**Kick-off: ring main unit for distribution substations**

Utilities that renew small indoor substations need a 12 kV gas-insulated ring main unit. This is medium voltage switchgear that takes a ring cable in and out through two switches and feeds one transformer through a circuit breaker. We plan 300 a year. It sells in the middle of the market, so cost matters, but not ahead of safety.

**Network:** 12 kV, 50 Hz, 630 A; 20 kA for 4 s; 42 kV AC and 75 kV impulse, to IEC 62271-200. SF6 is still allowed in these markets, but the choice of gas is yours.

**Cables:** three single cores per circuit, 32 mm outside, come up from a trench. They end in screened tee connectors for EN 50181 type C cones with M16. The connectors need at least 350 mm of free cable from the cone's axis to the first clamp. All cable work is done from the front.

**Room:** at most 1400 wide, 900 deep and 2300 mm high over everything that sticks out, and at most 650 kg. There is a trench below and some free space behind.

**Operation**
- The crews' anti-reflex lever is 400 mm long and fits a 20 mm shaft with an 8 mm cross pin. Hand force is at most 250 N, and switching speed must not depend on the operator.
- Every cable can be earthed. A cable room opens only when its cable is earthed, and the cable stays earthed while the room is open.
- The front shows whether each cable is live.
- The breaker trips by relay, and is ready to close again within 15 s with nothing replaced.
- Station supply is 230 V. Protection must last two hours without it.

**Safety and life:** an internal arc of 20 kA for 0.5 s must not reach the operator. The gas stays in for 30 years without topping up.

Processes and suppliers are open.

**Design reasoning**

**What has to fit behind 900 mm**

In air, a 75 kV impulse needs about 120 mm of clearance. Dry air at 1.3 bar would still want about 90 mm. I fill with SF6 at 0.3 bar gauge, where I work with 35 mm or more to earth and 43 mm across the open blades. The phases stand one behind another at 140 mm pitch, so one shaft through the front wall turns all three. The unit comes out 794 mm deep over its handles. With air, the gaps at the front and rear walls, now just over 40 mm, would each grow by almost 50. That makes about 890 mm, barely inside the limit, and the blades would have to be half as long again, with a stronger drive and a taller tank. I choose the compact unit. The price is a strong greenhouse gas.

All switches and busbars share one tank. Three tanks would need the busbars to cross two gaps, which means twelve more sealed bushings that can leak.

The ring bays are 375 mm wide. The breaker's drive plate alone measures 390 mm over its spring anchor, so that bay gets 440. Together they make 1190 mm, or 1252 with the earth pin. Relay, supply and battery go in a box on top of the breaker bay, up to 2082 mm. A box of the same width beside the unit would take it past 1400.

**A thin tank that may bulge once**

The tank is 3 mm stainless steel 304. Hot gas reaches 0.055 MPa, and a Ø120 disc in the floor bursts at 0.2 MPa. A plain back plate, 885 mm in its short span, would need about 16 mm for 250 MPa at bursting (0.43 × 0.2 × 885² / 250 = 16.4²). That is about 135 kg for one wall, so I weld on channels instead.

The worst one, 80 × 40 × 5, carries a strip about 238 mm wide, because the short ribs behind the breaker lean on it. The load is 48 N/mm over 880 mm, or 4.6 kN m. Rib and wall together have about 16.5 cm³, so the stress is 280 MPa at bursting and 77 MPa with hot gas. It is elastic in service and may yield once in an arc fault, at about half the steel's strength. The flat sheet between the ribs will yield earlier and bulge. I accept that, subject to a pressure test.

The disc blows down into a room closed towards the front. From there the gas leaves by the trench and by two rear openings of 0.1 m² each. A disc in the roof would throw hot gas under the ceiling, above the operator.

**One blade, three positions**

Separate load and earthing switches could both be closed, and would double the blades. I use one pair of 30 × 5 copper blades per phase, which swings 60° from open to the busbar (in the breaker bay, to the breaker) or 60° the other way to earth. It cannot touch both.

The rotor is a 24 mm hexagon of G10 laminate. Feeder bars and busbars are 32 × 8 copper. The busbar, with its edges rounded, has 248 mm², so 630 A gives 2.5 A/mm². Each load-break arc is struck on a tungsten-copper tip between four splitter plates.

**The operator only winds**

Each switch has two lever shafts, for switching and for earthing, with one compression spring between their cranks. Turning either shaft compresses the spring. The blades are picked up only 15° past dead centre, and then the spring throws them.

The spring has 8.5 mm wire and a rate of 80 N/mm. It is squeezed from 19 to 53 mm and stores 97 J. About 45° before dead centre it pushes 3.33 kN on a 25.3 mm arm. That is 84 N m, or 210 N on the 400 mm lever. A spring of 8 mm wire at 55 N/mm would ask only 158 N, but I estimate that it leaves 37 N m at the rotor against 32 of blade friction, and blades that stall halfway would hold an arc. This one pushes about 30% harder and gives 48.

Fully squeezed, to 4.2 kN, the wire carries 865 MPa. That is about half the strength of oil-tempered silicon-chromium wire, which I specify. The 7.5 coils, end coils included, are solid at 64 mm, and the shortest length is 71.

An oil dashpot inside the spring takes what energy the blades leave. Its resistance grows with the square of the speed, so for the harder push its two jets are 1.5 mm wide instead of 1.6. That resists 1.29 times as much, (1.6 / 1.5)⁴, and keeps the speed while the blades swing free. Where they rub, 16 N m is left over instead of 5, so they reach the stops faster.

A slotted disc locks the idle shaft's drive lever, so that shaft cannot move the blades. The earthing shaft's dog lifts a bar that frees the cable cover. With the cover off, a feeler drops a blind over that shaft, so the lever no longer fits.

**A breaker that waits with its energy wound**

The transformer bay gets three vacuum interrupters with a 9 mm gap, in series with a disconnector.

A magnet could close them directly, but 70 J in 0.05 s is 1.4 kW, or nearly 60 A at 24 V, and the supply gives 10 A. So a gear motor winds a tension spring over 60 mm, from 435 to 2070 N, which is 75 J. A cam passes this to the contacts and stretches the opening spring. A light hook holds the breaker closed until a coil or button frees it.

The motor turns at 20 rpm through 22:96 teeth, so the cam makes 27.5° a second. Its 195° of winding takes about 7 s. The spring asks 42 N m at worst, and I allow 48 with friction.

A long slider frees the disconnector's shutters only while the breaker is open, and then bars the close button.

**Cables and indication**

The cones lie 860 mm above the floor. The clamps' upper faces lie 420 mm below them, and in the breaker bay the current transformers sit between. Each floor pan has a window under a screwed aluminium plate, so a made-up connector passes and its cable can swing forward.

A screen cast into each bushing senses the voltage for the lamps on the front. The relay and lamps draw about 0.35 A, so the 1.3 Ah battery lasts 3.7 h before losses, and about three in practice.

**Making 300 a year**

At this volume I avoid press tools. Frame, covers, tank walls and drive plates are laser-cut, and bent where needed. The frame is 2 mm galvanised sheet, riveted together and bolted to a welded plinth of 4 mm channels. Plates welded round the bushings are stainless, so no magnetic ring lies round a phase.

Bushings, pole shells and insulators are cast in epoxy. The bushings are cast over their copper rods and brass screens, 2700 a year. Indicator cases and lenses are injection moulded. Shafts are turned and gears hobbed. The breaker's latches and closing cam and the switches' drive levers are 42CrMo4, nitrided against wear.

Motor, coils, relay, supply, gauge, valve, bursting disc, one-way bearings and cable fittings are bought.

**Order of assembly**

1. Weld the tank with its back open, and fit seals, bushings and disc.
2. Build the breaker poles on the bench and slide them in from behind. Stack the switches phase by phase on tie rods.
3. Build the drives on the front wall. Their plates have clearance on the pillars, so the shafts line them up before tightening. Test the timing.
4. Add desiccant, weld the back, leak-test, evacuate and fill.
5. Rivet the frame together on the plinth and bolt it down, lower the tank in, then fit box, wiring, covers and fascias. Try every interlock.

**Check against the brief**

- Size: met, about 1253 × 795 × 2082 mm over pin, handles and rivet heads, of 1400 × 900 × 2300.
- Mass: met on estimate. Adding up the groups gives about 570 kg of the 650 allowed, before the thicker copper below. To be weighed.
- Lever: met, 19.95 mm shafts with 8 mm cross pins.
- Hand force: not shown yet. The spring asks 210 N, the same on all six shafts. That leaves 40 N for friction and the spring's tolerance, to be measured.
- Speed independent of the operator: to be tested. The spring alone throws the blades, with an estimated 48 N m at the rotor against 32 of blade friction. The test must also show that the dashpot brings them to rest without a hard blow.
- Earthing and cover interlocks: met by the layout.
- Live indication: met only as long as the 24 V lasts, and missed after that. Dark lamps could then pass for a dead cable, so each bay needs an indicator that runs on the current of its bushing screens alone.
- Trip by relay: met at 24 V, the coil gives 50 N where I estimate 33. Missed at 70% of that voltage, where IEC 62271-1 still asks for a trip: 50 × 0.7² is about 25 N. The coil must give about 70 N at 24 V.
- Ready to close again in 15 s: met, 7 s, with the slider right down.
- Station supply: met, 230 V.
- Protection without supply: met, about 3 h.
- Cones, cable and free length: met, type C with M16, clamps for 26 to 38 mm, and 420 mm where 350 is asked.
- Cable work from the front: met by the layout in the ring bays, missed in the breaker bay. A made-up connector does not pass a current transformer, which must then be unbolted, and its bolts sit behind their rail with about 70 mm of room. They must come undone from the front.
- 630 A: temperature rise and load breaking to be tested, as well as closing onto 20 kA and breaking it.
- 20 kA for 4 s: to be tested. Starting at 90 °C, the busbar ends near 300 °C. A 40 mm bar would stay near 215 °C, but takes 4 mm out of the clearance on each side. Since 300 °C softens the copper and harms the epoxy fixed to it, busbars, feeders and fixed contacts must be 12 mm thick, the blades 6 mm, as they would reach 225 °C at 5, and the breaker's 250 mm² braids half as big again: bars and braids then end near 170 °C, the blades near 180. Blade spacing and clearances have to be worked out again.
- 42 and 75 kV: to be tested.
- Internal arc: to be tested for the tank, not shown for the cable rooms. Gas there can leave only past the cover, held by hooks, a lock bar and two M4 screws, so the back wall needs relief flaps to the rear.
- 30 years of gas: leakage through all seals to be worked out, then tested.
- Cost: not costed.

Three weak spots remain. A trip during closing takes effect only once the cam has run off; that delay has to be worked out, and the cam's dwell cut if it is too long. The motor's rated 15 N m would already put 65 N m through the cam's one-way bearing, which is rated at 50, and a stalled motor up to 90, so the bearing must be replaced by one for at least 90. And a thin wire can pass the shutters into the drive rooms, though the high voltage there is sealed in the tank; each shutter needs a guard behind it.

To the buyer: the model that follows still has the thinner bars, blades and braids, and lamps that need 24 V. Trip coil, one-way bearing and transformer fixings are still to be changed too, and shutter guards and relief flaps to be added. All hold up its release.

design.py (build123d, millimetres) builds the pieces and their assembly, and ends with product, the parts list, where each made piece names the folder of its shop programs. Its other words: bodies: what moves as one, the first standing still; joins: how the copies of a body hold; joints: a tree, each at 0 in the pose drawn; stops: copies that meet at the end of a range; loops: pins that close a linkage; couples: gears, screws, belts and cables; followers: pushed along until they touch; springs: their two ends; cables: drawn only; order: each copy with the way it comes from, and how far; show: about six seconds of the product at work; stands: false if it is held, hung or bolted down; mounted: what a wall, door or bench holds; pushed: stays until it is moved on; yearly: how many are made in a year; spec: the ratings, loads, sizes and flows of such a product; drives: what moves each axis; tools: tool points with their payload; harnesses: wires and cables with their ends, holds and runs, cut to length; fills: oil, gas, sand, potting or vacuum in a vessel, not drawn. Part 1 of 7:

FILE: design.py
"""12 kV gas-insulated ring main unit: two load-break switch bays and a vacuum breaker bay on one welded tank."""

import math

from build123d import *


# Bays, left to right: switch, switch, breaker
BAYS = range(3)
RING_W, TEE_W = 375, 440
BAY_W = (RING_W, RING_W, TEE_W)
BAY_X = (0, RING_W, 2 * RING_W)
WIDTH = sum(BAY_W)
DEPTH = 750
PLINTH_H = 275
TOP = 1630
SPLIT = (1269, 1269, 951)  # seam between cable cover and fascia
AXIS_X = (222, RING_W + 222, 1024)  # middle of each drive
SOCKET_Z = (1414, 1414, 1081)

# Plinth
PLINTH_T = 4
PLINTH_RECESS = 45
PLINTH_FLANGE = 45
PLINTH_PLATES = ((16, 746), (747, 1174))
PLINTH_PLATE_Z = (15, 267)
PLINTH_SCREW_X = ((110, 291, 472, 653), (806, 961, 1116))
PLINTH_SCREW_Z = (28, 143, 257)
PLINTH_SCREW_EDGE = 16
ANCHOR_Y = (110, 310)  # reached by the front hand holes; the two like them at the rear, by the vents
PLINTH_WINDOW_Z, VENT_X = (48, 237), (50, 570)
WALL_BOLTS = [(26, 450), (26, 670)]
PAN_BOLT_EDGE, PAN_BOLT_Y = 75, 355

# Frame
T, THIN = 2, 1.5  # frame, covers and fascias; wireway and box
POST_Y = 20  # the posts stand behind covers and fascias
POST_W = 26
SILL_Z = 345
RIVET_HOLE, CLINCH_D, CLINCH_NUT_D = 4.9, 7.1, 8.7
RIVET_EDGE = 14
SHELF_LIP = 28
BACK_RIVET_Z = (420, 690)
REAR_RIVET_Z = range(310, TOP, 320)
BEARER_RIVETS = [(396, 320), (396, 510), (396, 700), (705, 682), (705, 718)]  # carry the tank
REAR_RAIL_Y, REAR_RAIL_H = 732, 80
TOP_SCREW_EDGE, TOP_SCREW_Y = 60, (40, 224)
WIREWAY_H = 60
BOND_AT = (120, 952)
HOOK_Y, HOOK_W, HOOK_T = 130, 100, 5
HOOK_Z = (1104, 1156, 1222)  # lower arm, upper arms, top
HOOK_REACH = 53
HOOK_SCREWS = [(HOOK_Y + dy, 1205) for dy in (-32, 32)]
EARTH_Z, EARTH_STUD_Y, EARTH_PIN_D, EARTH_PIN_L = 348, 90, 14, 62
EARTH_W, EARTH_T, EARTH_LAP = 30, 8, 17
EARTH_FIXING_X = (187, 562)  # a third bolt takes the tank's riser
RISER_Z, EARTH_COLLAR = 768, (36, 30, 6)  # the collar's flange, its spigot, and the length of each
SCREEN_BOLT_DX, SCREEN_TIE_Z = -35, 492  # each cable's screen goes to a bolt of its own on the earth bar

# Cable covers
COVER_Z, COVER_GAP = 330, 1.5
COVER_SCREW_EDGE, COVER_SCREW_Z = 15, (1241.5, 1241.5, 921)
COVER_TILT, COVER_LIFT = 10, 9
COVER_HOOK_EDGE, COVER_HOOK_W, COVER_HOOK_PLAY = 75, 40, 3.3
HANDLE_W, HANDLE_Z, HANDLE_FOOT_W = 160, 663, 24
HANDLE_OUT, HANDLE_H, HANDLE_SEAT, HANDLE_BOLT_Z, FOOT_THREADS = 44, 17, 8, 14, (13, 10)
LUG_DROP = 165  # lock lug under the lever shafts

# Fascias
FASCIA_SCREW_EDGE = 13
FASCIA_SCREW_Z = ((1282.5, 1614), (1282.5, 1614), (964, 1282.5, 1614))
SOCKET_DX, SOCKET_D = 53, 35
ROTOR_RISE, FLAG_WINDOW_D = 28, 18
KNOB_DX, KNOB_RISE, KNOB_D = (-87, 96), 34, 21
SHUTTER_LIFT = 38
INTERLOCK_AT, INTERLOCK_LIFT = (1112, 1266), 70
WINDOW_X, WINDOW_W = 947, 30
WINDOWS = ((1532, 14), (1463, 13), (1376, 11))  # position, spring state, counter: height over the floor, size
BUTTONS, BUTTON_D = ((1018, 1540), (1071, 1540)), 32  # close, open
BEZEL_W, BEZEL_H, BEZEL_PITCH = 50, 10, 39
FINGER_W, FINGER_DX = 16, 6
TANK_PLAY = 2  # all round what the tank carries through the fascias
GAUGE_AT, GAUGE_D = (82, 1570), 66
VALVE_AT = (60, 1330)
INDICATOR_AT = ((262, 1586), (RING_W + 262, 1586), (849, 1009))
INDICATOR_W, INDICATOR_H = 104, 48
CUTOUT_W, CUTOUT_H = 92, 44
LENSES = {"Yellow": [(-31.5, 6)], "Red": [(4, 6)], "White": [(20.5, 6), (39, -5.5)],
          "Green": [(-15, 6), (-31.5, -5.5), (-5.5, -5.5), (20.5, -5.5), (38, 13)]}
LENS_D = 6
CASE_FRONT, CASE_DEPTH, CASE_WALL, ARM_ROOT, ARM_WINDOW = 4, 30, 2, -20, 16
BOARD_W, BOARD_H, BOARD_R, BOARD_BACK, BOARD_T, BOARD_SCREWS = 85, 37, 2, 10, 1.6, [(-38, 14), (38, -14)]
BOARD_PLUGS = {"J1": (24, -13.5), "J2": (-22.5, 13.5)}  # supply and sensors

# Low-voltage box, from its own lower left corner
LV_H = 452
LV_D = 238
LV_STILE, LV_RAIL, DOOR_GAP = 33, 27, 2
LV_FRAME_D, DOOR_D, REBATE_Y, REBATE_LAP, GASKET_T = 22, 14, 18, 10, 6
HINGE_X, HINGE_Z, HINGE_W, HINGE_H, HINGE_T = 34, (91, 361), 36, 55, 6
HINGE_SCREW_DX, HINGE_SCREW_DZ = 11, 17
LOCK_AT = (360, 224)
LV_PLATE_Y = 218
LV_STUDS = [(x, z) for x in (58, TEE_W - 58) for z in (52, LV_H - 52)]
DIN_Z, DIN_L, DIN_SCREW_DX, DIN_LIP = (105, 325), 340, 125, 5.5
DUCT_Z, DUCT_L, DUCT_W, DUCT_H, DUCT_PITCH, DUCT_SCREW_DX = 188, 280, 40, 60, 20, 100
TERMINAL = (5.2, 47.7, 42, 33.4, 31.5, 17.5, 4.2)  # width, height, depth, nose, shoulder, height and width of the wire entry
RAIL_UNITS = {"End stop": (8, 45, 32, 20, 24, 13, 4), "Rail terminal": TERMINAL, "Earth rail terminal": TERMINAL, "Relay": (140, 130, 125, 110, 100, 30, 126),
              "Power supply": (39, 124, 117, 110, 104, 45, 26), "Battery unit": (88, 138, 125, 110, 104, 45, 40),
              "Motor breaker": (17.8, 85, 68, 45, 44, 24, 9), "Miniature breaker": (35.6, 85, 68, 45, 44, 24, 9, 2)}
STRIP = ["PE", *["IN"] * 3, "IA", "IB", "IC", "READY", "CLOSE", "TRIP", *["CLOSED"] * 3, "SW1", "SW2", "SW3", *["+24V"] * 7, *["GND"] * 5, "WIND", "PE", "N", "L"]
JUMPERS = {"Star jumper": (0, 4), "Signal jumper": (10, 3), "Plus jumper": (16, 7), "Minus jumper": (23, 5)}  # first terminal, ways
RAIL_ROWS = (["Earth rail terminal" if net == "PE" else "Rail terminal" for net in STRIP], ["Relay", "Battery unit", "Power supply", "Motor breaker", "Miniature breaker"])
GLAND_AT, BOX_EARTH_AT, DOOR_EARTH_AT = (410, 20), [(100, 200), (110, 55)], (75, 150)

# Wiring: three lanes run up each bay's left wall
LANE_X, CT_LANE, CONTROL_LANE, SENSOR_LANE = 30, 90, 140, 190
DROP_X, WIREWAY_LANE, WIREWAY_HOLE_Z = 300, 180, 18
GROMMET, SMALL_GROMMET = (25, 19, 31, T), (20, 15, 25, THIN)  # hole, bore, flange, panel
TIE_BASE_W, TIE_BASE_H, LUG_T = 28, 6.5, 0.8

# Cable rooms
BUSHING_Z, BUSHING_PITCH = 860, (110, 110, 130)
CABLE_Y, CABLE_D, CABLE_END_Z = 251, 32, 200
CLEAT_Z, CLEAT_BACK, CT_Z, CT_FRONT, CT_BACK, CLEAT_BOLT_DX = 420, 28, 530, 64, 55, 30
GROMMET_HOLE, CABLE_GRIP, PLUG_L = 60, 31, 240
PAN_WINDOW_Y, PAN_WINDOW_DX, GLAND_LAP = (115, 295), 44, 16  # a made-up plug passes, and its cable can swing 100 forward

# Gas tank
TANK_T = 3
TANK_X0, TANK_X1 = 9, WIDTH - 9  # between the end plates
TANK_Y, STEP_Y, TANK_BACK = 240, 380, 737
TANK_Z, STEP_Z, ROOF_Z = 740, 940, 1625
LIGHT_RIB, FRONT_RIB, BACK_RIB = (60, 25, 3), (60, 40, 5), (80, 40, 5)  # channels that carry the walls up to the bursting disc's 0.2 MPa
ROOF_RIB_X, FRONT_RIB_X, BACK_RIB_X = range(205, 986, 195), (160, 350, 535, 748, 962), (165, 350, 535, 705, 828)
FLOOR_RIB_X, END_RIB_Z, SHORT_RIB_Z = (238, 452, 780, 1000), (1020, 1225, 1425), (930, 1120, 1310, 1490)
RIB_GAP = 2  # from the end of a rib to the next wall or rib
TANK_FEET = [(x, y) for y in (408, 706) for x in (120, WIDTH / 2, WIDTH - 120)]
BURST_AT, BURST_D, BURST_CIRCLE, BURST_OUT = (WIDTH / 2, 560), 120, 164, 194
BURST_RING_T, FOIL_T, DOME_H, BURST_GROOVE = 8, 0.3, 18, (127.6, 138, 3.1)  # the groove is for an O-ring 130 x 4
SIDE_SEAL = (20, 5)  # shuts the relief room off from the front, between tank and side walls
DESICCANT_AT = (345, 600)
BOSS_L, BOSS_THREAD, PIPE_Y, PIPE_THREAD = 28, 22, 42, 15
BOSS_PILOT = 8  # places each boss from the same cut as the seal housings; it is seal-welded all round
HOUSING_D, HOUSING_L, HOUSING_SPIGOT, BEARING_Z, SEAL_Z, SEAL_GROOVE = 52, 51, 40, 33, (10, 21), (25, 4)
CLIP_GROOVE = (44.5, 1.85)  # DIN 472
# Outer cone, EN 50181 type C
CONE_TIP, CONE_FOOT, CONE_L, CONE_COLLAR, CONE_THREAD, CONE_DEEP = 46, 56, 90, 70, 16, 29
BUSHING_OUT, BUSHING_IN, FLANGE_D, FLANGE_T, BUSHING_HOLE, ROD_D = 125, 96, 96, 14.8, 66, 25
FLANGE_FLATS = 90  # take the torque of the lug screw
CLAMP_T, SEAT_T, BUSHING_SEAT_T, BUSHING_SEAT_STOCK, TAP_Z, TAP_THREAD = 6, 10, 14.6, 15, 28, 7
ROD_GROOVES, ROD_THREADS = (-60, 80), (26, CONE_DEEP + 5)
SCREEN_D, SCREEN_T, SCREEN_Z, SCREEN_KEY_Z = 47, 1, (-25, 37), -8

# Three-position switches, about the rotor's axis as seen from the front
PHASE_Y = (340, 480, 620)
BAR_W, BAR_T, BAR_BEND, BAR_EDGE = 32, 8, 12, 3
CLOSED, THROW = 90, 60
OPEN, EARTHED = CLOSED + THROW, CLOSED + 2 * THROW
BLADE_R, BLADE_W, BLADE_T, BLADE_BOLT_R, BLADE_SPRING_L = 100, 30, 5, 50, 16
CONTACT_R, COMB_R, COMB_BOLT_R = 74, 125, 160
LEAD_IN, LEAD_IN_END, LEAD_IN_R = 2, 102, 5  # bevels of 30 degrees on the fixed contacts
ROTOR_AF = 24
BUS_RISE, BUS_BOLT_DX, CHUTE_SCREW_DX = 132, (0, 26), (-40, -64)
HINGE_TIE, BUS_TIE, LOW_TIE, TIE_HOLE = (0, -70), (55, 85), (0, -340), 12.5
BEARER_Y, BEARER_T, BEARER_SPINE = 689, 4, ((25, 95), (62, 125))
FEEDER_TURN_Z, FEEDER_STEP = (1039, 1000, 950), 45
SPLITTERS, SPLITTER_R, SPLITTER_T, CHEEK_Y, CHEEK_T = (110, 114, 118, 122), (80, 110), 1.5, 12, 4
ARC_TIP_R, ARC_TIP_SIDE = (88, 102), (10, 25)  # along the bus contact, and out from its middle

# Switch drives
PRESS = 0.02  # holes for pressed pins are reamed so much under
PLATE_T, PLATE_Y = 5, (70, 132, 158)  # the breaker's front plate, middle plates, rear plates
DRIVE_Y = 43  # the switch drives' front plates
PILLAR_HOLE = 9.5  # the plates float on their pillars, and are lined up by the shafts before they are tightened
PILLARS = [(-105, 85), (105, 85), (-60, -60), (60, -60)]
DRIVE_AF, LEVER_PIN_Y = 17, 24
CRANK_R, CRANK_REST, CRANK_TURN, CRANK_T, CRANK_Y = 30, 75.5, 180, 10, (60, 130)
DOG_R, DOG_D, DOG_L, LOST_MOTION, PIN_D = 28, 12, 120, 105, 10
LEVER_R, LEVER_T, LEVER_Y, SECTOR_W, DISC_Y, DISC_R = 35, 8, 156, 26, 147, 51
TOGGLE_Y, TOGGLE_SEAT, TOGGLE_GUIDE, TOGGLE_BORE, TOGGLE_SLEEVE_D, TOGGLE_BACK = 90, 8, 58, 20.5, 28, 11
TOGGLE_ROD_D, TOGGLE_ROD_L, TOGGLE_FLOOR, PISTON_T, PISTON_THREAD, PISTON_RUN_OUT, JET_D, JET_R = 12, 59, 9, 8, 8, 1.5, 1.5, 8
GLAND_THREAD, GLAND_L, GLAND_AF, GLAND_HEAD, GLAND_RELIEF, GLAND_GROOVE = 22, 10, 24, 5, (19.7, -3, 0), (15.2, -7.7, -5)  # the groove is for an O-ring 12 x 2
OUTPUT_Y, ROTOR_Y, ROTOR_SOCKET = 130, 254, 24
OUTPUT_AF, NECK_D, SEAL_LEAD_Y = 16, 18.6, (180, 183)  # all that goes ahead of the lead-in is smaller than the seals' bore
FLAG_R, FLAG_FACE_Y, FLAG_SPIGOT, FLAG_NIP = 46, 9.5, (12, 9), 0.2  # the spigot's diameter and flats
SIGNAL_R, SIGNAL_Y, SIGNAL_T = 23, 177, 10
JOURNAL, SPACER, POST_AF, SOCKET_RELIEF, FLAG_THREAD = 19.95, (16, 9), 13, (28.5, 3.15), 12
SHUTTER_Y, CLIP_Y, GUIDE_DX, GUIDE_DZ, SLIDE_SLOT = 8, 5.15, 64, (64, 92), 8.5  # with room for the powder coat
LOCK_BAR_DX, LOCK_BAR_W, LOCK_BAR_T, LOCK_LIFT, LOCK_SCREW_DZ = -100, 20, 3, 19, (-15, -60)
FEELER_DROP, FEELER_FOOT_W, BLIND_Y, SHOULDER_L = 8, 32, 21, 6.6

# Vacuum interrupters, as closed, with z = 0 under the fixed stem
BOTTLE_D, BOTTLE_H, BOTTLE_L, GAP = 68, 165, 190, 9
STEM_D, STEM_FLATS, STEM_THREAD, STEM_FOOT_D, STEM_FOOT_T, STEM_HEAD_D, STEM_SHOULDER = 22, (19, 12), 23, 40, 8, 30, 112
BUTT_D, BUTT_T, BUTT_Z, SPIGOT_D, SPIGOT_L = 40, 7, 70, 16, 5  # the butt contacts meet at BUTT_Z
SPIRALS, SPIRAL_W, SPIRAL_CENTRE, SPIRAL_R, SPIRAL_ARC = range(0, 360, 90), 3, 14, 25, (200, 250)
ENVELOPE_T, LEDGE_D, LEDGE_Z = 4, 53, (94, 100)
CAP_T, CAP_H, CAP_HOLE = 1, 8, 26
SHIELD_D, SHIELD_T, SHIELD_H, SHIELD_MOUTH, CUP_D, CUP_H = 50, 0.6, 56, 38, 44, 14
BELLOWS_D, STEM_GUIDE_L = (38, 28), 24

# Breaker poles
BOTTLE_Z, POLE_DY = 1231, 24
POLE_DX = 11  # the shaft lies beside the poles' axis, so that the rollers press within 6 of it while the contacts touch
POLE_CRANK_R, POLE_CRANK_T, POLE_OPEN, POLE_ROLLER_D, YOKE_T, WIPE_PIN_Z = 39, 40, 222, 16, 24, 56
POLE_STROKE, WEAR_L, WEAR_T, FORK_ROOT = 13, 35, 3, 6
STUD_THREAD, STUD_COLLAR, COLLAR_FLATS, CONTACT_SPRING_L = (-26, 12.5), 16, 24, 22
PUSH_ROD_D, PUSH_ROD_Z, YOKE_WALL, YOKE_BRIDGE = 34, (22, 76), 7, 11
STRAND_D = 9  # four strands to a braid
SHELL_IN, SHELL_OUT, SHELL_FLOOR, SHELL_GUIDES = 36, 44, 16, (231, 241, 254, 268)
POLE_TIES, POLE_TIE_HOLE = [(70, 29), (70, 289)], 15  # the shells float on the rods until the shaft has lined them up
FOOT_SCREWS = [(-22, 14), (22, 14)]
TERMINAL_X, TERMINAL_TIE_Z, TERMINAL_BOLT_DX = 900, 1520, (-13, 13)

# Breaker drive, drawn open with its spring discharged
MAIN_AT, CAM_AT = (AXIS_X[2], 1565), (990, WINDOWS[1][0])
MAIN_Y, FLAG_Y, SPRING_FLAG_T = 18.5, 17, 2
FLAG_SEAT_Y, FLAG_FLATS, BREAKER_FLAG_T, FLAG_BOLT_THREAD = 24, 14, 6, 16
ROLLER_ARM, ROLLER_OPEN, BREAKER_TURN, ROLLER_D, ROLLER_W, ROLLER_SEAT = 80, 270, 40, 24, 9.8, 11.97
NOSE_Y, LATCH_ROLLER_D, LATCH_ROLLER_STUD, HOOK_PLAY, TRIP_TURN, TRIP_STOP_R = 97, 16, 16, 0.8, 11, 60
HOOK_BITE, TRIP_T, LATCH_HUB_D = 6.5, 5, 24
CAM_RISE, CAM_DROP, CAM_SPENT = (4, 118), 145, 165  # degrees after the closing latch lets go
CAM_Y, CAM_T, CAM_HUB, CAM_PIN_Z, MAIN_LEVER_T = 132, 12, 20, 9, 18
CATCH_R, CATCH_ANGLE, LATCH_L, LATCH_Y, LATCH_T = 50, 160, 70, 94, 8
WIND_R, WIND_T, WIND_Y, CLOSING_SPRING_Y, OPENING_SPRING_Y = 30, 16, 184.5, 212, 145
SHEAVE_D, SHEAVE_BORE, SHEAVE_END = 24, 16, CLOSING_SPRING_Y + 7
MODULE, PINION_TEETH, WHEEL_TEETH, GEAR_Y, GEAR_T = 1.5, 22, 96, 64.5, 14
PLATE_PILLARS = [(CAM_AT[0], 1205), (800, 1500), (875, 1290), (1075, 1600)]  # the first two anchor the springs
INTERLOCK_POSTS, INTERLOCK_TAB = [(1155, 1400), (1155, 1460)], (1118, 1459)
PILLAR_STUD, PILLAR_THREAD, PILLAR_FLATS = 20, 14, (13, 9)
BUFFER_AT = (MAIN_AT[0] - 24, 1530)
DAMPER_AT, DAMPER_Y, DAMPER_ANGLE = (MAIN_AT[0] - 14.4, 1505), CAM_Y - MAIN_LEVER_T / 2, 5  # its tip; square to the lever at half stroke
DAMPER_D, DAMPER_L, DAMPER_ROD, DAMPER_STROKE, DAMPER_PUSHED = 14, 77, 20.5, 12, 11
HOLDER_BACK, HOLDER_T, HOLDER_BOLTS, HOLDER_THREAD = 64, 22, (28, 68), 27
BUTTON_TRAVEL, BUTTON_THREAD, BUTTON_Y, BUTTON_OUT, CONE_TOUCH = 10, 14, 5, 15.5, 3
COIL_Z, COIL_STROKE, COIL_SCREWS, LATCH_SPRING_Z, LATCH_SPRING_L, LATCH_ARM_W = (1598, 1445), 12, (-36, -9), (1576, 1474), (36, 56), (14, 10)
ANCHOR_L, ANCHOR_NECK, LATCH_SPRING_Y = 16, (3.4, 12.9, 14.1), 80.5
MOTOR_CIRCLE, PINION_PIN_D, PINION_PIN_Z = 44, 4, GEAR_T + 3
KEY_W, KEY_H, KEY_L, KEY_R = (6, 3), (4, 3), 12, (7.5, 22)  # DIN 6885, in the one-way bearings' inner and outer rings
STUD_SPIGOT, STUD_FLATS = 18, 14
LIMIT_SCREWS, LIMIT_T, LIMIT_PRESS, STANDOFF_L = [(-35, -12.7), (-35, 12.7)], 17.5, 2, 40
LIMIT_W, LIMIT_CLAMPS, LIMIT_PAD_T = 49, (-37.5, -31, -24.5), 6
CUT_OFF_LEAD, CUT_OFF_PRESS = 11, 3.4  # the motor stops 10 degrees past dead centre, 5 before the latch

PITCH = {3: 0.5, 4: 0.7, 5: 0.8, 6: 1, 8: 1.25, 10: 1.5, 12: 1.75, 13.16: 1.337, 14: 1.5, 16: 2, 22: 1.5}  # of the threads; 13.16 is G1/4
CONICAL_WASHERS = {8: (18, 2), 10: (23, 2.5), 12: (29, 3)}  # DIN 6796
SPRINGS = {  # outside, wire, active coils, free length
    "Toggle": (58, 8.5, 5.5, 124), "Blade": (13, 2.5, 3, 20), "Closing": (52, 8, 18, 240), "Opening": (24, 3.6, 42, 190),
    "Latch": (8, 0.8, 22, 30), "Trip": (9, 1.1, 24, 41), "Button": (10, 1, 10, 35)}
LATCH_SPRINGS = ("Latch", "Trip")
LOOP_SEATS = {"Closing": (20, SHEAVE_D - 4), "Opening": (SPACER[0], PIN_D - 2), **dict.fromkeys(LATCH_SPRINGS, (ANCHOR_NECK[0], ANCHOR_NECK[0]))}  # the diameters under the springs' loops


def polar(r, angle, about=(0, 0)):
    return about[0] + r * math.cos(math.radians(angle)), about[1] + r * math.sin(math.radians(angle))


def shifted(origin, offset):
    return origin[0] + offset[0], origin[1] + offset[1]


def heading(a, b):
    return math.degrees(math.atan2(b[1] - a[1], b[0] - a[0]))


def seen_from(origin, angle, point):
    """The point in the frame of a lever that lies at origin, turned by angle."""
    return polar(math.dist(origin, point), heading(origin, point) - angle)


def bushing_x(bay):
    """Phases A, B, C, right to left."""
    return [BAY_X[bay] + BAY_W[bay] / 2 + k * BUSHING_PITCH[bay] for k in (1, 0, -1)]


def clamp_bolts(bay):
    pitch = BUSHING_PITCH[bay]
    return [(s * dx, dz) for s in (-1, 1) for dx in (pitch / 2, pitch + 40) for dz in (-50, 50)]


def sensor_earth(bay):
    return -BUSHING_PITCH[bay] - 18, -58


def top_holes(bay):
    return [(LANE_X, CT_LANE), (LANE_X, CONTROL_LANE)] if bay == 2 else [(DROP_X, WIREWAY_LANE)]


def shelf_holes(bay):
    return [(LANE_X, SENSOR_LANE), (LANE_X, CT_LANE)][:2 if bay == 2 else 1]


def edges_of(bay, inset):
    return BAY_X[bay] + inset, BAY_X[bay] + BAY_W[bay] - inset


def wall_rivets(bay):
    """Where pan, rails, shelf and top plate of a bay are riveted to its walls: y, z."""
    rails = [(CLEAT_BACK, CLEAT_Z), (CT_BACK, CT_Z)][:2 if bay == 2 else 1]
    return [*[(y, PLINTH_H + 18) for y in (70, 330)], *[(CABLE_Y + back + dy, z) for back, z in rails for dy in (20, 38)],
            *[(y, z - 16) for z in (SPLIT[bay], TOP) for y in (70, 195)]]


def switch_ties(bay):
    """Tie rods of a bay, from its rotor's axis."""
    if bay < 2:
        return [HINGE_TIE, BUS_TIE, LOW_TIE]
    return [HINGE_TIE, *[(x, BOTTLE_Z + z - ROTOR_Z[2]) for x, z in POLE_TIES], (TERMINAL_X - AXIS_X[2], TERMINAL_TIE_Z - ROTOR_Z[2])]


# Worked out from the sizes above
HANDLE_Y, HANDLE_SCREWS = 10 - HANDLE_OUT, [(s * (HANDLE_W - HANDLE_FOOT_W) / 2, 0) for s in (-1, 1)]
POST_GROOVES = {y: [(6, CLIP_Y - 0.75, CLIP_Y), (4.6, y, y + 1.5)] for y in (DRIVE_Y, PLATE_Y[0])}  # diameter, from, to
PIVOT_GROOVE, WHEEL_GROOVE = (8, LATCH_Y + 0.1, LATCH_Y + 1.2), (19, GEAR_Y - GEAR_T - 1.3, GEAR_Y - GEAR_T)
HOOK_GROOVE = (LOOP_SEATS["Opening"][1], OPENING_SPRING_Y - 2, OPENING_SPRING_Y + 2)
MAIN_PINS, CAM_PINS = (CAM_Y - MAIN_LEVER_T / 2, *[y + POLE_DY for y in PHASE_Y]), (CAM_Y - CAM_PIN_Z, WIND_Y - WIND_T / 2)
LEVER_FLATS, JOURNAL_FLATS = [(y - CRANK_T, y) for y in CRANK_Y]
OUTPUT_TIP, CAM_TIP = OUTPUT_Y - THIN + FLAG_NIP, FLAG_Y - SPRING_FLAG_T + FLAG_NIP
LOCK_BAR_Y, FEELER_Y = DRIVE_Y - 0.2, DRIVE_Y - LOCK_BAR_T - 0.4
SCREEN_BOLT_X = [x + SCREEN_BOLT_DX for bay in BAYS for x in bushing_x(bay)]
HOLDER_HOLES = [polar(up, DAMPER_ANGLE + 90, polar(HOLDER_T / 2 - HOLDER_BACK, DAMPER_ANGLE, DAMPER_AT)) for up in HOLDER_BOLTS]
BURST_BOLTS = [polar(BURST_CIRCLE / 2, a) for a in range(0, 360, 45)]
WHEEL_HOLES = [polar(46, a) for a in range(30, 360, 60)]
ROTOR_Z = [z + ROTOR_RISE for z in SOCKET_Z]
BUS_Z = ROTOR_Z[0] + BUS_RISE
BUS_BOLT_X = [*[x + dx for x in AXIS_X[:2] for dx in BUS_BOLT_DX], *[TERMINAL_X + dx for dx in TERMINAL_BOLT_DX]]
BUS_SCREW_X = [x + dx for x in AXIS_X[:2] for dx in CHUTE_SCREW_DX]
BOSS_Y, DRIVE_BOSS_L = TANK_Y + TANK_T + BOSS_L, TANK_Y - PLATE_Y[2] - PLATE_T
FLOOR_Z, FRONT_RIB_Z = TANK_Z + TANK_T, STEP_Z + 5
SHORT_RIB_X, FLOOR_RIB_Y = BACK_RIB_X[-1] + BACK_RIB[0] / 2, (STEP_Y + TANK_T, TANK_BACK - BACK_RIB[1])
COMB_BOLT, COMB_Y = polar(COMB_BOLT_R, EARTHED), BEARER_Y - EARTH_T
COMB_BOLTS = [shifted(centre, COMB_BOLT) for centre in zip(AXIS_X, ROTOR_Z)]
EARTH_ROD_AT, EARTH_ROD_L = (COMB_BOLTS[2][0], RISER_Z), COMB_Y - STEP_Y + EARTH_T
EARTH_BOLT_X = (*EARTH_FIXING_X, EARTH_ROD_AT[0])
INNER_BOSSES = [shifted((AXIS_X[bay], ROTOR_Z[bay]), p) for bay in BAYS for p in (*switch_ties(bay), COMB_BOLT)]
SHAFT_AT = (SOCKET_DX, -ROTOR_RISE)
LEVER_REST = heading(SHAFT_AT, (0, 0)) - math.degrees(math.acos(LEVER_R / math.hypot(*SHAFT_AT)))  # the pin enters its slot along a radius
LEVER_PIN = polar(LEVER_R, LEVER_REST, SHAFT_AT)
LEVER_STOP = polar(SECTOR_W / 2 + 4.2, CRANK_REST + 90, polar(-DOG_R, CRANK_REST, (SOCKET_DX, 0)))
TOGGLE_PIN, TOGGLE_PIN_L = polar(CRANK_R, CRANK_REST, (SOCKET_DX, 0)), CRANK_Y[1] - LEVER_FLATS[0]
POLE_X, STEM_Z = MAIN_AT[0] - POLE_DX, BOTTLE_Z + BOTTLE_L + GAP
ENVELOPE_Z, BELLOWS_Z = (STEM_FOOT_T + CAP_H, BOTTLE_H - CAP_H), (STEM_SHOULDER + CAP_T + GAP, BOTTLE_H - CAP_T)
CRANK_PIN = polar(POLE_CRANK_R, POLE_OPEN, MAIN_AT)
ROLLER_AT = polar(ROLLER_ARM, ROLLER_OPEN, MAIN_AT)
CHARGED, ROLLER_CLOSED = 360 - CAM_SPENT, ROLLER_OPEN + BREAKER_TURN
LATCH_ANGLE = (CATCH_ANGLE + 90, ROLLER_CLOSED - 90)  # each latch lies along the force on it
LATCH_AT = (polar(-LATCH_L, LATCH_ANGLE[0], polar(CATCH_R, CATCH_ANGLE, CAM_AT)),
            polar(-LATCH_L, LATCH_ANGLE[1], polar(ROLLER_ARM, ROLLER_CLOSED, MAIN_AT)))
LATCH_ARM_X = [x - w / 2 for (x, _), w in zip(LATCH_AT, LATCH_ARM_W)]
COIL_AT = [(x - 5, z) for x, z in zip(LATCH_ARM_X, COIL_Z)]
LATCH_PIN_AT = [(x, z) for (x, _), z in zip(LATCH_AT, LATCH_SPRING_Z)]
ANCHOR_AT = [(x - length, z) for (x, z), length in zip(LATCH_PIN_AT, LATCH_SPRING_L)]
TRIP_STOP = polar((LATCH_ARM_W[1] + SPACER[0]) / 2, TRIP_TURN, polar(TRIP_STOP_R, 270 + TRIP_TURN, LATCH_AT[1]))
BREAKER_PILLARS = [*PLATE_PILLARS, TRIP_STOP]
DRIVE_BOSSES = [*[shifted(origin, p) for origin in zip(AXIS_X, SOCKET_Z) for p in PILLARS], *BREAKER_PILLARS]
PINION_CENTRES, WHEEL_CENTRES, GEAR_SPAN = MODULE * (PINION_TEETH + WHEEL_TEETH) / 2, MODULE * WHEEL_TEETH, math.dist(INTERLOCK_AT, CAM_AT)
PINION_ANGLE = heading(INTERLOCK_AT, CAM_AT) - math.degrees(math.acos((PINION_CENTRES**2 + GEAR_SPAN**2 - WHEEL_CENTRES**2) / (2 * PINION_CENTRES * GEAR_SPAN)))
IDLER_AT = polar(PINION_CENTRES, PINION_ANGLE, INTERLOCK_AT)
IDLER_ANGLE = PINION_ANGLE + 180 / WHEEL_TEETH
WHEEL_ANGLE = 2 * heading(IDLER_AT, CAM_AT) - PINION_ANGLE
MOTOR_SCREWS = [polar(MOTOR_CIRCLE / 2, a, INTERLOCK_AT) for a in range(45, 360, 90)]
LIMITS = {  # the free plunger's tip, the way it points, and the depth of the switch's rear face
    "spring": (polar(WIND_R + 14 - CUT_OFF_PRESS, 270 - CHARGED - CUT_OFF_LEAD, CAM_AT), 90 - CHARGED - CUT_OFF_LEAD, PLATE_Y[2] + PLATE_T + LIMIT_T),
    "breaker": (polar(PIN_D / 2 - LIMIT_PRESS - HOOK_PLAY, ROLLER_CLOSED + 90, polar(ROLLER_ARM, ROLLER_CLOSED, MAIN_AT)), ROLLER_CLOSED - 90, PLATE_Y[2]),
    "interlock": (shifted(INTERLOCK_TAB, (0, LIMIT_PRESS)), 90, PLATE_Y[0] - STANDOFF_L),
    "latch": (polar(11.1, LATCH_ANGLE[0] - 90, polar(15, LATCH_ANGLE[0], LATCH_AT[0])), LATCH_ANGLE[0] + 90, PLATE_Y[0] + PLATE_T + LIMIT_PAD_T + LIMIT_T),
    **{f"rotor {bay + 1}": ((AXIS_X[bay], ROTOR_Z[bay] + SIGNAL_R - LIMIT_PRESS), 270, PLATE_Y[2] + PLATE_T + LIMIT_T) for bay in BAYS}}
LIMIT_HOLES = {name: [polar(math.hypot(*p), angle + heading((0, 0), p), tip) for p in LIMIT_SCREWS] for name, (tip, angle, _) in LIMITS.items()}
LIMIT_PRESSED = {name: LIMIT_PRESS * (name == "interlock") for name in LIMITS}
COUNTER_SCREWS = [(WINDOW_X + dx, WINDOWS[2][0]) for dx in (-10, 10)]

ON = (Align.CENTER, Align.CENTER, Align.MIN)
CUT = Mode.SUBTRACT


# Sketch features


def rect(x0, x1, y0, y1, r=0, mode=Mode.ADD):
    with Locations(((x0 + x1) / 2, (y0 + y1) / 2)):
        if r:
            RectangleRounded(abs(x1 - x0), abs(y1 - y0), r, mode=mode)
        else:
            Rectangle(abs(x1 - x0), abs(y1 - y0), mode=mode)


def circles(points, d, mode=CUT):
    with Locations(*points):
        Circle(d / 2, mode=mode)


def slot(a, b, w, mode=Mode.ADD):
    with Locations(((a[0] + b[0]) / 2, (a[1] + b[1]) / 2)):
        SlotCenterToCenter(math.dist(a, b), w, rotation=heading(a, b), mode=mode)


def outline(*points, mode=Mode.ADD):
    area = sum(a[0] * b[1] - b[0] * a[1] for a, b in zip(points, points[1:] + points[:1]))
    Polygon(*(points if area > 0 else points[::-1]), align=None, mode=mode)


def hexagon(flats, rotation=0, mode=Mode.ADD):
    RegularPolygon(flats / 2, 6, major_radius=False, rotation=rotation, mode=mode)


def arc_slot(centre, r, start, end, w, mode=Mode.ADD):
    with BuildSketch() as curved:
        with BuildLine():
            for radius in (r - w / 2, r + w / 2):
                CenterArc(centre, radius, start, end - start)
            CenterArc(polar(r, start, centre), w / 2, start + 180, 180)
            CenterArc(polar(r, end, centre), w / 2, end, 180)
        make_face()
    add(curved.sketch, mode=mode)


def inside_corners(sketch):
    face = sketch.face()
    return [corner for corner in face.outer_wire().vertices() if sum(face.is_inside(polar(0.1, a, tuple(corner))) for a in range(5, 360, 10)) > 19]


def strip(path, t, r=None):
    """A band of thickness t along a middle line, bent to the inside radius r (one thickness if left out)."""
    with BuildSketch() as band:
        with BuildLine():
            FilletPolyline(*path, radius=(r or t) + t / 2)
        trace(line_width=t)
    return band.sketch


def gear_outline(teeth, backlash=0.1):
    """Involute teeth, 20 degrees; one stands on +x."""
    pitch = MODULE * teeth / 2
    base, tip, root = pitch * math.cos(math.radians(20)), pitch + MODULE, pitch - 1.25 * MODULE
    low = max(base, root)
    radii = [low + (tip - low) * k / 4 for k in range(5)]

    def half(r):
        unrolled = [math.tan(math.acos(base / v)) - math.acos(base / v) for v in (pitch, r)]
        return math.degrees((math.pi * MODULE / 2 - backlash) / (2 * pitch) + unrolled[0] - unrolled[1])

    with BuildLine() as tooth:
        for s in (-1, 1):
            Spline(*[polar(r, s * half(r)) for r in radii])
            if low > root:
                Line(polar(root, s * half(low)), polar(low, s * half(low)))
        CenterArc((0, 0), tip, -half(tip), 2 * half(tip))
        CenterArc((0, 0), root, half(low), 360 / teeth - 2 * half(low))
    return Face(Wire([edge.rotate(Axis.Z, 360 * k / teeth) for k in range(teeth) for edge in tooth.edges()]))


# Solid features


def block(x0, x1, y0, y1, z0, z1, mode=Mode.ADD):
    with Locations(((x0 + x1) / 2, (y0 + y1) / 2, (z0 + z1) / 2)):
        Box(abs(x1 - x0), abs(y1 - y0), abs(z1 - z0), mode=mode)


def rod(d, z0, z1, at=((0, 0),), mode=Mode.ADD):
    with Locations(*[(x, y, z0) for x, y in at]):
        Cylinder(d / 2, z1 - z0, align=ON, mode=mode)


def drill(axis, d, points, reach=10):
    """Holes along an axis, reaching so far to both sides of each point."""
    with Locations(*points):
        Cylinder(d / 2, 2 * reach, rotation={"X": (0, 90, 0), "Y": (90, 0, 0), "Z": (0, 0, 0)}[axis], mode=CUT)


def hex_bar(flats, z0, z1, rotation=0, mode=Mode.ADD):
    with BuildSketch(Plane.XY.offset(z0)) as section:
        hexagon(flats, rotation)
    extrude(section.sketch, z1 - z0, mode=mode)


def turn(*profile, mode=Mode.ADD):
    """A profile of (radius, z) revolved about z."""
    with BuildSketch(Plane.XZ) as section:
        outline(*profile)
    revolve(section.sketch.faces(), Axis.Z, mode=mode)


def spun(path, t, r):
    """Sheet formed about z; path is its middle line, as (radius, z)."""
    revolve((Plane.XZ * strip(path, t, r)).faces(), Axis.Z)


def tapped(d, mouth, end):
    """A blind tapped hole on the z axis; the core hole runs on for the tap."""
    way, core = math.copysign(1, end - mouth), round(d - PITCH[d] + 0.01, 1) / 2
    floor = end + 2 * way * PITCH[d]
    turn((0, mouth), (d / 2, mouth), (d / 2, end), (core, end), (core, floor), (0, floor + way * core * math.tan(math.radians(20))), mode=CUT)


def rims(builder, *heights):
    """The largest round edge at each height on the z axis."""
    rounds = builder.edges().filter_by(GeomType.CIRCLE)
    return [max((edge for edge in rounds if math.dist(tuple(edge.arc_center), (0, 0, z)) < 1e-3), key=lambda edge: edge.radius) for z in heights]


def groove(d, z0, z1):
    turn((d / 2, z0), (d, z0), (d, z1), (d / 2, z1), mode=CUT)


def cut_flats(width, z0, z1):
    for s in (-1, 1):
        block(-2 * width, 2 * width, s * width / 2, s * 2 * width, z0, z1, CUT)


def fold(axis, path, t, start, end, r=None):
    """Bent sheet that runs along an axis; path is its middle line in the other two coordinates."""
    plane, way = {"X": (Plane.YZ.offset(start), (1, 0, 0)), "Y": (Plane.XZ.offset(-start), (0, 1, 0)), "Z": (Plane.XY.offset(start), (0, 0, 1))}[axis]
    extrude(plane.location * strip(path, t, r), end - start, dir=way)


def tray(x0, x1, y0, y1, depth, t):
    """A panel with its face on z = 0 and four flanges folded back, closed at the corners to a gap of 0.5."""
    h = t / 2
    fold("Y", [(x0 + h, -depth), (x0 + h, -h), (x1 - h, -h), (x1 - h, -depth)], t, y0 + 2 * t, y1 - 2 * t)
    fold("X", [(y0 + h, -depth), (y0 + h, -h), (y1 - h, -h), (y1 - h, -depth)], t, x0 + 2 * t, x1 - 2 * t)
    for x in (x0, x1 - t):
        block(x, x + t, y0, y1, -depth, -3 * t)
    for y in (y0, y1 - t):
        block(x0 + t + 0.5, x1 - t - 0.5, y, y + t, -depth, -3 * t)


# Plinth: 4 mm channels, welded


def plinth_screws(plate):
    """Upper and side screws (M6), and lower screws (M4) of one front plate."""
    (x0, x1), (low, middle, high) = PLINTH_PLATES[plate], PLINTH_SCREW_Z
    return ([*[(x, high) for x in PLINTH_SCREW_X[plate]], (x0 + PLINTH_SCREW_EDGE, middle), (x1 - PLINTH_SCREW_EDGE, middle)],
            [(x, low) for x in PLINTH_SCREW_X[plate]])


def plinth_section(web, tip):
    low, high = PLINTH_T / 2, PLINTH_H - PLINTH_T / 2
    return [(tip, low), (web, low), (web, high), (tip, high)]


def plinth_channel():
    with BuildPart() as channel:
        fold("X", plinth_section(PLINTH_RECESS + PLINTH_T / 2, 0), PLINTH_T, PLINTH_T, WIDTH - PLINTH_T)
    return channel.part


def make_plinth_rear():
    """Two vents of 0.1 m2 let the bursting disc's gas out at the rear, away from the operator."""
    with BuildPart() as channel:
        add(plinth_channel())
        with BuildSketch(Plane.XZ.offset(-PLINTH_RECESS)):
            for ends in (VENT_X, [WIDTH - x for x in VENT_X]):
                rect(*ends, *PLINTH_WINDOW_Z, 15)
        extrude(amount=-PLINTH_T, mode=CUT)
    return channel.part


def make_plinth_front():
    with BuildPart() as channel:
        add(plinth_channel())
        with BuildSketch(Plane.XZ.offset(-PLINTH_RECESS)):
            for plate, (x0, x1) in enumerate(PLINTH_PLATES):
                rect(x0 + 35, x1 - 35, *PLINTH_WINDOW_Z, 15)  # hand hole to the cables
                for points, thread in zip(plinth_screws(plate), (6, 4)):
                    circles(points, thread, Mode.ADD)
        extrude(amount=-PLINTH_T, mode=CUT)
    return channel.part


def make_plinth_side():
    start = PLINTH_RECESS + 2 * PLINTH_T + 1
    with BuildPart() as side:
        block(0, PLINTH_T, 0, DEPTH, 0, PLINTH_H)
        for z in (0, PLINTH_H - 2 * PLINTH_T):
            block(0, PLINTH_T, start - PLINTH_T, DEPTH - start + PLINTH_T, z, z + 2 * PLINTH_T, CUT)
        fold("Y", plinth_section(PLINTH_T / 2, PLINTH_FLANGE), PLINTH_T, start, DEPTH - start)
        drill("Z", 14, [(28, v, 0) for y in ANCHOR_Y for v in (y, DEPTH - y)])
        drill("Z", 9, [(x, v, PLINTH_H) for x, y in WALL_BOLTS for v in (y, DEPTH - y)])  # for either side
    return side.part


def make_plinth_bulkhead():
    """Parts the cable rooms from the pressure relief room."""
    web = STEP_Y + 8
    with BuildPart() as bulkhead:
        fold("X", plinth_section(web, web - PLINTH_FLANGE), PLINTH_T, PLINTH_FLANGE + 2, WIDTH - PLINTH_FLANGE - 2)
        block(PLINTH_T, WIDTH - PLINTH_T, web - PLINTH_T / 2, web + PLINTH_T / 2, 3 * PLINTH_T, PLINTH_H - 3 * PLINTH_T)
        drill("Z", 9, [(x, PAN_BOLT_Y, PLINTH_H) for bay in BAYS for x in edges_of(bay, PAN_BOLT_EDGE)])
    return bulkhead.part


def make_plinth_cleat():
    with BuildPart() as cleat:
        fold("Y", [(PLINTH_T / 2, 34), (PLINTH_T / 2, PLINTH_T / 2), (40, PLINTH_T / 2)], PLINTH_T, -17, 17)
    return cleat.part


def make_plinth_tab():
    with BuildPart() as tab:
        Box(PLINTH_T, 34, 28, align=(Align.MIN, Align.CENTER, Align.MAX))
    return tab.part


def plinth_plate(plate):
    with BuildPart() as cover:
        with BuildSketch():
            rect(*PLINTH_PLATES[plate], *PLINTH_PLATE_Z, 1)
            for points, hole in zip(plinth_screws(plate), (6.6, 4.5)):
                circles(points, hole)
        extrude(amount=T)
    return cover.part


def make_long_plinth_plate():
    return plinth_plate(0)


def make_short_plinth_plate():
    return plinth_plate(1)


# Frame: coated sheet, riveted. Left walls are drawn with their flanges to the right, right walls mirrored.


def post_holes(bays):
    """For the standoffs on which fascias and covers are screwed."""
    drill("Y", CLINCH_D, {(x, POST_Y, z) for bay in bays for x, z in [(COVER_SCREW_EDGE, COVER_SCREW_Z[bay]), *[(FASCIA_SCREW_EDGE, z) for z in FASCIA_SCREW_Z[bay]]]})


def side_wall(bay):
    front, rear, h = POST_Y + T / 2, DEPTH - 1.5 * T, T / 2
    with BuildPart() as wall:
        fold("Z", [(POST_W, front), (h, front), (h, rear), (POST_W, rear)], T, PLINTH_H, TOP)
        block(0, T, 420 - T, 700 + T, PLINTH_H, PLINTH_H + 2 * T, CUT)
        fold("Y", [(h, PLINTH_H + 10), (h, PLINTH_H + h), (44, PLINTH_H + h)], T, 420, 700)  # foot
        drill("Z", 9, [(x, y, PLINTH_H) for x, y in WALL_BOLTS])
        drill("X", RIVET_HOLE, [(0, y, z) for y, z in wall_rivets(bay) + BEARER_RIVETS])
        drill("Y", RIVET_HOLE, [(RIVET_EDGE, rear, z) for z in REAR_RIVET_Z])
        post_holes([bay])
    return wall.part


def make_left_wall():
    with BuildPart() as wall:
        add(side_wall(0))
        drill("X", EARTH_PIN_D + 1, [(0, EARTH_STUD_Y, EARTH_Z)])
        drill("X", 6.6, [(0, y, z) for y, z in HOOK_SCREWS])
        drill("X", 4.5, [(0, *BOND_AT)])
    return wall.part


def make_right_wall():
    with BuildPart() as wall:
        add(side_wall(2))
        mirror(about=Plane.YZ, mode=Mode.REPLACE)
    return wall.part


def make_left_partition():
    front, rear, h = POST_Y + T / 2, STEP_Y - T / 2, T / 2
    edge, notch = STEP_Y - 2 * T, EARTH_Z + EARTH_W / 2 + 3
    with BuildPart() as wall:
        with BuildSketch(Plane.YZ):
            rect(POST_Y + 2 * T, TANK_Y - 2, PLINTH_H, TOP)
            rect(POST_Y + 2 * T, edge, PLINTH_H, STEP_Z - 4)
            rect(STEP_Y - EARTH_T - 2, edge, 2 * EARTH_Z - notch, notch, mode=CUT)  # the earth bar passes here
            rect(TOP_SCREW_Y[1] - 14, TANK_Y, ROOF_Z - 1, TOP, mode=CUT)  # and here the tank's roof
        extrude(amount=T)
        fold("Z", [(POST_W, front), (h, front), (h, front + 10)], T, PLINTH_H, TOP)
        fold("Z", [(POST_W, rear), (h, rear), (h, rear - 10)], T, notch + 10, TANK_Z - 10)
        drill("X", RIVET_HOLE, {(0, y, z) for bay in BAYS for y, z in wall_rivets(bay)})
        drill("Y", RIVET_HOLE, [(RIVET_EDGE, rear, z) for z in BACK_RIVET_Z])
        post_holes(BAYS)
    return wall.part


def make_right_partition():
    with BuildPart() as wall:
        add(make_left_partition())
        mirror(about=Plane.YZ, mode=Mode.REPLACE)
    return wall.part


def gland_screws(bay):
    return [(x, PAN_WINDOW_Y[0] - GLAND_LAP / 2) for x in edges_of(bay, PAN_BOLT_EDGE)]

def floor_pan(bay):
    w, h, sill, half = BAY_W[bay], T / 2, SILL_Z - PLINTH_H, BUSHING_PITCH[bay] + PAN_WINDOW_DX
    with BuildPart() as pan:
        fold("Y", [(T + h, 30), (T + h, h), (w - T - h, h), (w - T - h, 30)], T, POST_Y + 2 * T, STEP_Y - 1)
        fold("X", [(POST_Y + h, sill + 4), (POST_Y + h, h), (POST_Y + 12, h)], T, POST_W + 1, w - POST_W - 1)
        for x in (COVER_HOOK_EDGE, w - COVER_HOOK_EDGE):  # notches for the cover's hooks
            block(x - COVER_HOOK_W / 2 - 0.3, x + COVER_HOOK_W / 2 + 0.3, POST_Y, POST_Y + T, sill, sill + 4, CUT)
        drill("X", RIVET_HOLE, [(x, y, z - PLINTH_H) for x in (0, w) for y, z in wall_rivets(bay)[:2]])
        drill("Z", 9, [(x, PAN_BOLT_Y, 0) for x in (PAN_BOLT_EDGE, w - PAN_BOLT_EDGE)])
        drill("Z", 4, [(x - BAY_X[bay], y, 0) for x, y in gland_screws(bay)])
        with BuildSketch():
            rect(w / 2 - half, w / 2 + half, *PAN_WINDOW_Y, 10)
        extrude(amount=T, mode=CUT)
    return pan.part


def make_ring_pan():
    return floor_pan(0)


def make_tee_pan():
    return floor_pan(2)


def gland_plate(bay):
    """Aluminium, so that no steel ring lies round one phase. Unscrewed, it comes forward with the cables while their plugs go on or off."""
    w, half, rear = BAY_W[bay], BUSHING_PITCH[bay] + PAN_WINDOW_DX + GLAND_LAP, PAN_BOLT_Y + 12
    with BuildPart() as plate:
        with BuildSketch():
            rect(w / 2 - half, w / 2 + half, PAN_WINDOW_Y[0] - GLAND_LAP, rear, 4)
            circles([(x - BAY_X[bay], CABLE_Y) for x in bushing_x(bay)], GROMMET_HOLE)
            circles([(x - BAY_X[bay], y) for x, y in gland_screws(bay)], 4.5)
            for x in (PAN_BOLT_EDGE, w - PAN_BOLT_EDGE):
                slot((x, PAN_BOLT_Y), (x, rear + 5), 9, CUT)
        extrude(amount=T)
    return plate.part


def make_ring_gland_plate():
    return gland_plate(0)


def make_tee_gland_plate():
    return gland_plate(2)


def deck(bay):
    """A plate across a bay with its top on z = 0 and a lip down each wall."""
    w, h = BAY_W[bay], T / 2
    fold("Y", [(T + h, -SHELF_LIP), (T + h, -h), (w - T - h, -h), (w - T - h, -SHELF_LIP)], T, POST_Y + 7, TANK_Y - 2)
    block(POST_W + 1, w - POST_W - 1, POST_Y + 0.5, POST_Y + 7, -T, 0)
    drill("X", RIVET_HOLE, [(x, y, z - TOP) for x in (0, w) for y, z in wall_rivets(bay)[-2:]])


def shelf(bay):
    x = AXIS_X[bay] - BAY_X[bay] + LOCK_BAR_DX
    with BuildPart() as plate:
        deck(bay)
        block(x - FEELER_FOOT_W / 2 - 2, x + FEELER_FOOT_W / 2 + 2, DRIVE_Y - SHOULDER_L - 2, DRIVE_Y + 2, -T, 0, CUT)
        drill("Z", GROMMET[0], [(*at, 0) for at in shelf_holes(bay)])
    return plate.part


def make_ring_shelf():
    return shelf(0)


def make_tee_shelf():
    return shelf(2)


def top_plate(bay):
    with BuildPart() as plate:
        deck(bay)
        for x in (0, BAY_W[bay] - 4 * T):  # the tank's roof comes in under it
            block(x, x + 4 * T, TOP_SCREW_Y[1] - 14, TANK_Y, -SHELF_LIP, 0, CUT)
        for y, hole in zip(TOP_SCREW_Y, (CLINCH_NUT_D if bay == 2 else 6.6, 6.6)):
            drill("Z", hole, [(x - BAY_X[bay], y, 0) for x in edges_of(bay, TOP_SCREW_EDGE)])
        drill("Z", GROMMET[0], [(*at, 0) for at in top_holes(bay)])
    return plate.part


def make_ring_top_plate():
    return top_plate(0)


def make_tee_top_plate():
    return top_plate(2)


def cable_rail(bay):
    w, h = BAY_W[bay], T / 2
    with BuildPart() as rail:
        fold("X", [(22, -24), (h, -24), (h, 24), (22, 24)], T, 4 * T, w - 4 * T)
        fold("Z", [(T + h, 50), (T + h, h), (w - T - h, h), (w - T - h, 50)], T, -19, 19)
        drill("X", RIVET_HOLE, [(x, y - CABLE_Y - CLEAT_BACK, 0) for x in (0, w) for y, _ in wall_rivets(bay)[2:4]])
        drill("Y", 6.6, [(x - BAY_X[bay] + s * CLEAT_BOLT_DX, 0, 0) for x in bushing_x(bay) for s in (-1, 1)])
    return rail.part


def make_ring_rail():
    return cable_rail(0)


def make_tee_rail():
    return cable_rail(2)


def make_back_wall():
    """Closes the cable rooms and carries the front of the tank."""
    y, h = STEP_Y + T / 2, T / 2
    with BuildPart() as wall:
        fold("X", [(y, PLINTH_H), (y, TANK_Z - h), (y + 48, TANK_Z - h)], T, 3 * T, WIDTH - 3 * T)
        fold("Z", [(T + h, y + 28), (T + h, y), (WIDTH - T - h, y), (WIDTH - T - h, y + 28)], T, PLINTH_H, TANK_Z - 3 * T)
        drill("X", RIVET_HOLE, [(x, *at) for x in (0, WIDTH) for at in BEARER_RIVETS[:3]])
        drill("Y", RIVET_HOLE, [(x + s * RIVET_EDGE, y, z) for x in BAY_X[1:] for s in (-1, 1) for z in BACK_RIVET_Z])
        drill("Y", 11, [(x, y, EARTH_Z) for x in (*EARTH_BOLT_X, *SCREEN_BOLT_X)])
        drill("Z", 10, [(*at, TANK_Z) for at in TANK_FEET[:3]])
    return wall.part


def make_rear_rail():
    y, low, h = REAR_RAIL_Y - T / 2, TANK_Z - REAR_RAIL_H, T / 2
    with BuildPart() as rail:
        fold("X", [(y - 14, low + h), (y, low + h), (y, TANK_Z - h), (y - 46, TANK_Z - h)], T, 4 * T, WIDTH - 4 * T)
        fold("Z", [(T + h, y - 42), (T + h, y), (WIDTH - T - h, y), (WIDTH - T - h, y - 42)], T, low + 3 * T, TANK_Z - 3 * T)
        drill("X", RIVET_HOLE, [(x, *at) for x in (0, WIDTH) for at in BEARER_RIVETS[3:]])
        drill("Z", 10, [(*at, TANK_Z) for at in TANK_FEET[3:]])
    return rail.part


def make_rear_panel():
    with BuildPart() as panel:
        with BuildSketch():
            rect(1, WIDTH - 1, PLINTH_H, TOP, 2)
            circles([(x, z) for x in (RIVET_EDGE, WIDTH - RIVET_EDGE) for z in REAR_RIVET_Z], RIVET_HOLE)
        extrude(amount=T)
    return panel.part


def make_wireway():
    h = THIN / 2
    front, rear, top = POST_Y + h, LV_D - h, WIREWAY_H - h
    with BuildPart() as hood:
        fold("X", [(front + 34, h), (front, h), (front, top), (rear, top), (rear, h), (rear - 28, h)], THIN, 2 * THIN, BAY_X[2] - 0.5)
        fold("Y", [(h, 0), (h, top), (12, top)], THIN, POST_Y + 2 * THIN, LV_D - 2 * THIN)  # closes the left end
        for y in (POST_Y, LV_D - THIN):
            block(0, 2 * THIN, y, y + THIN, 3 * THIN, WIREWAY_H - 3 * THIN)
        drill("Z", CLINCH_NUT_D, [(x, y, 0) for bay in (0, 1) for x in edges_of(bay, TOP_SCREW_EDGE) for y in TOP_SCREW_Y])
    return hood.part
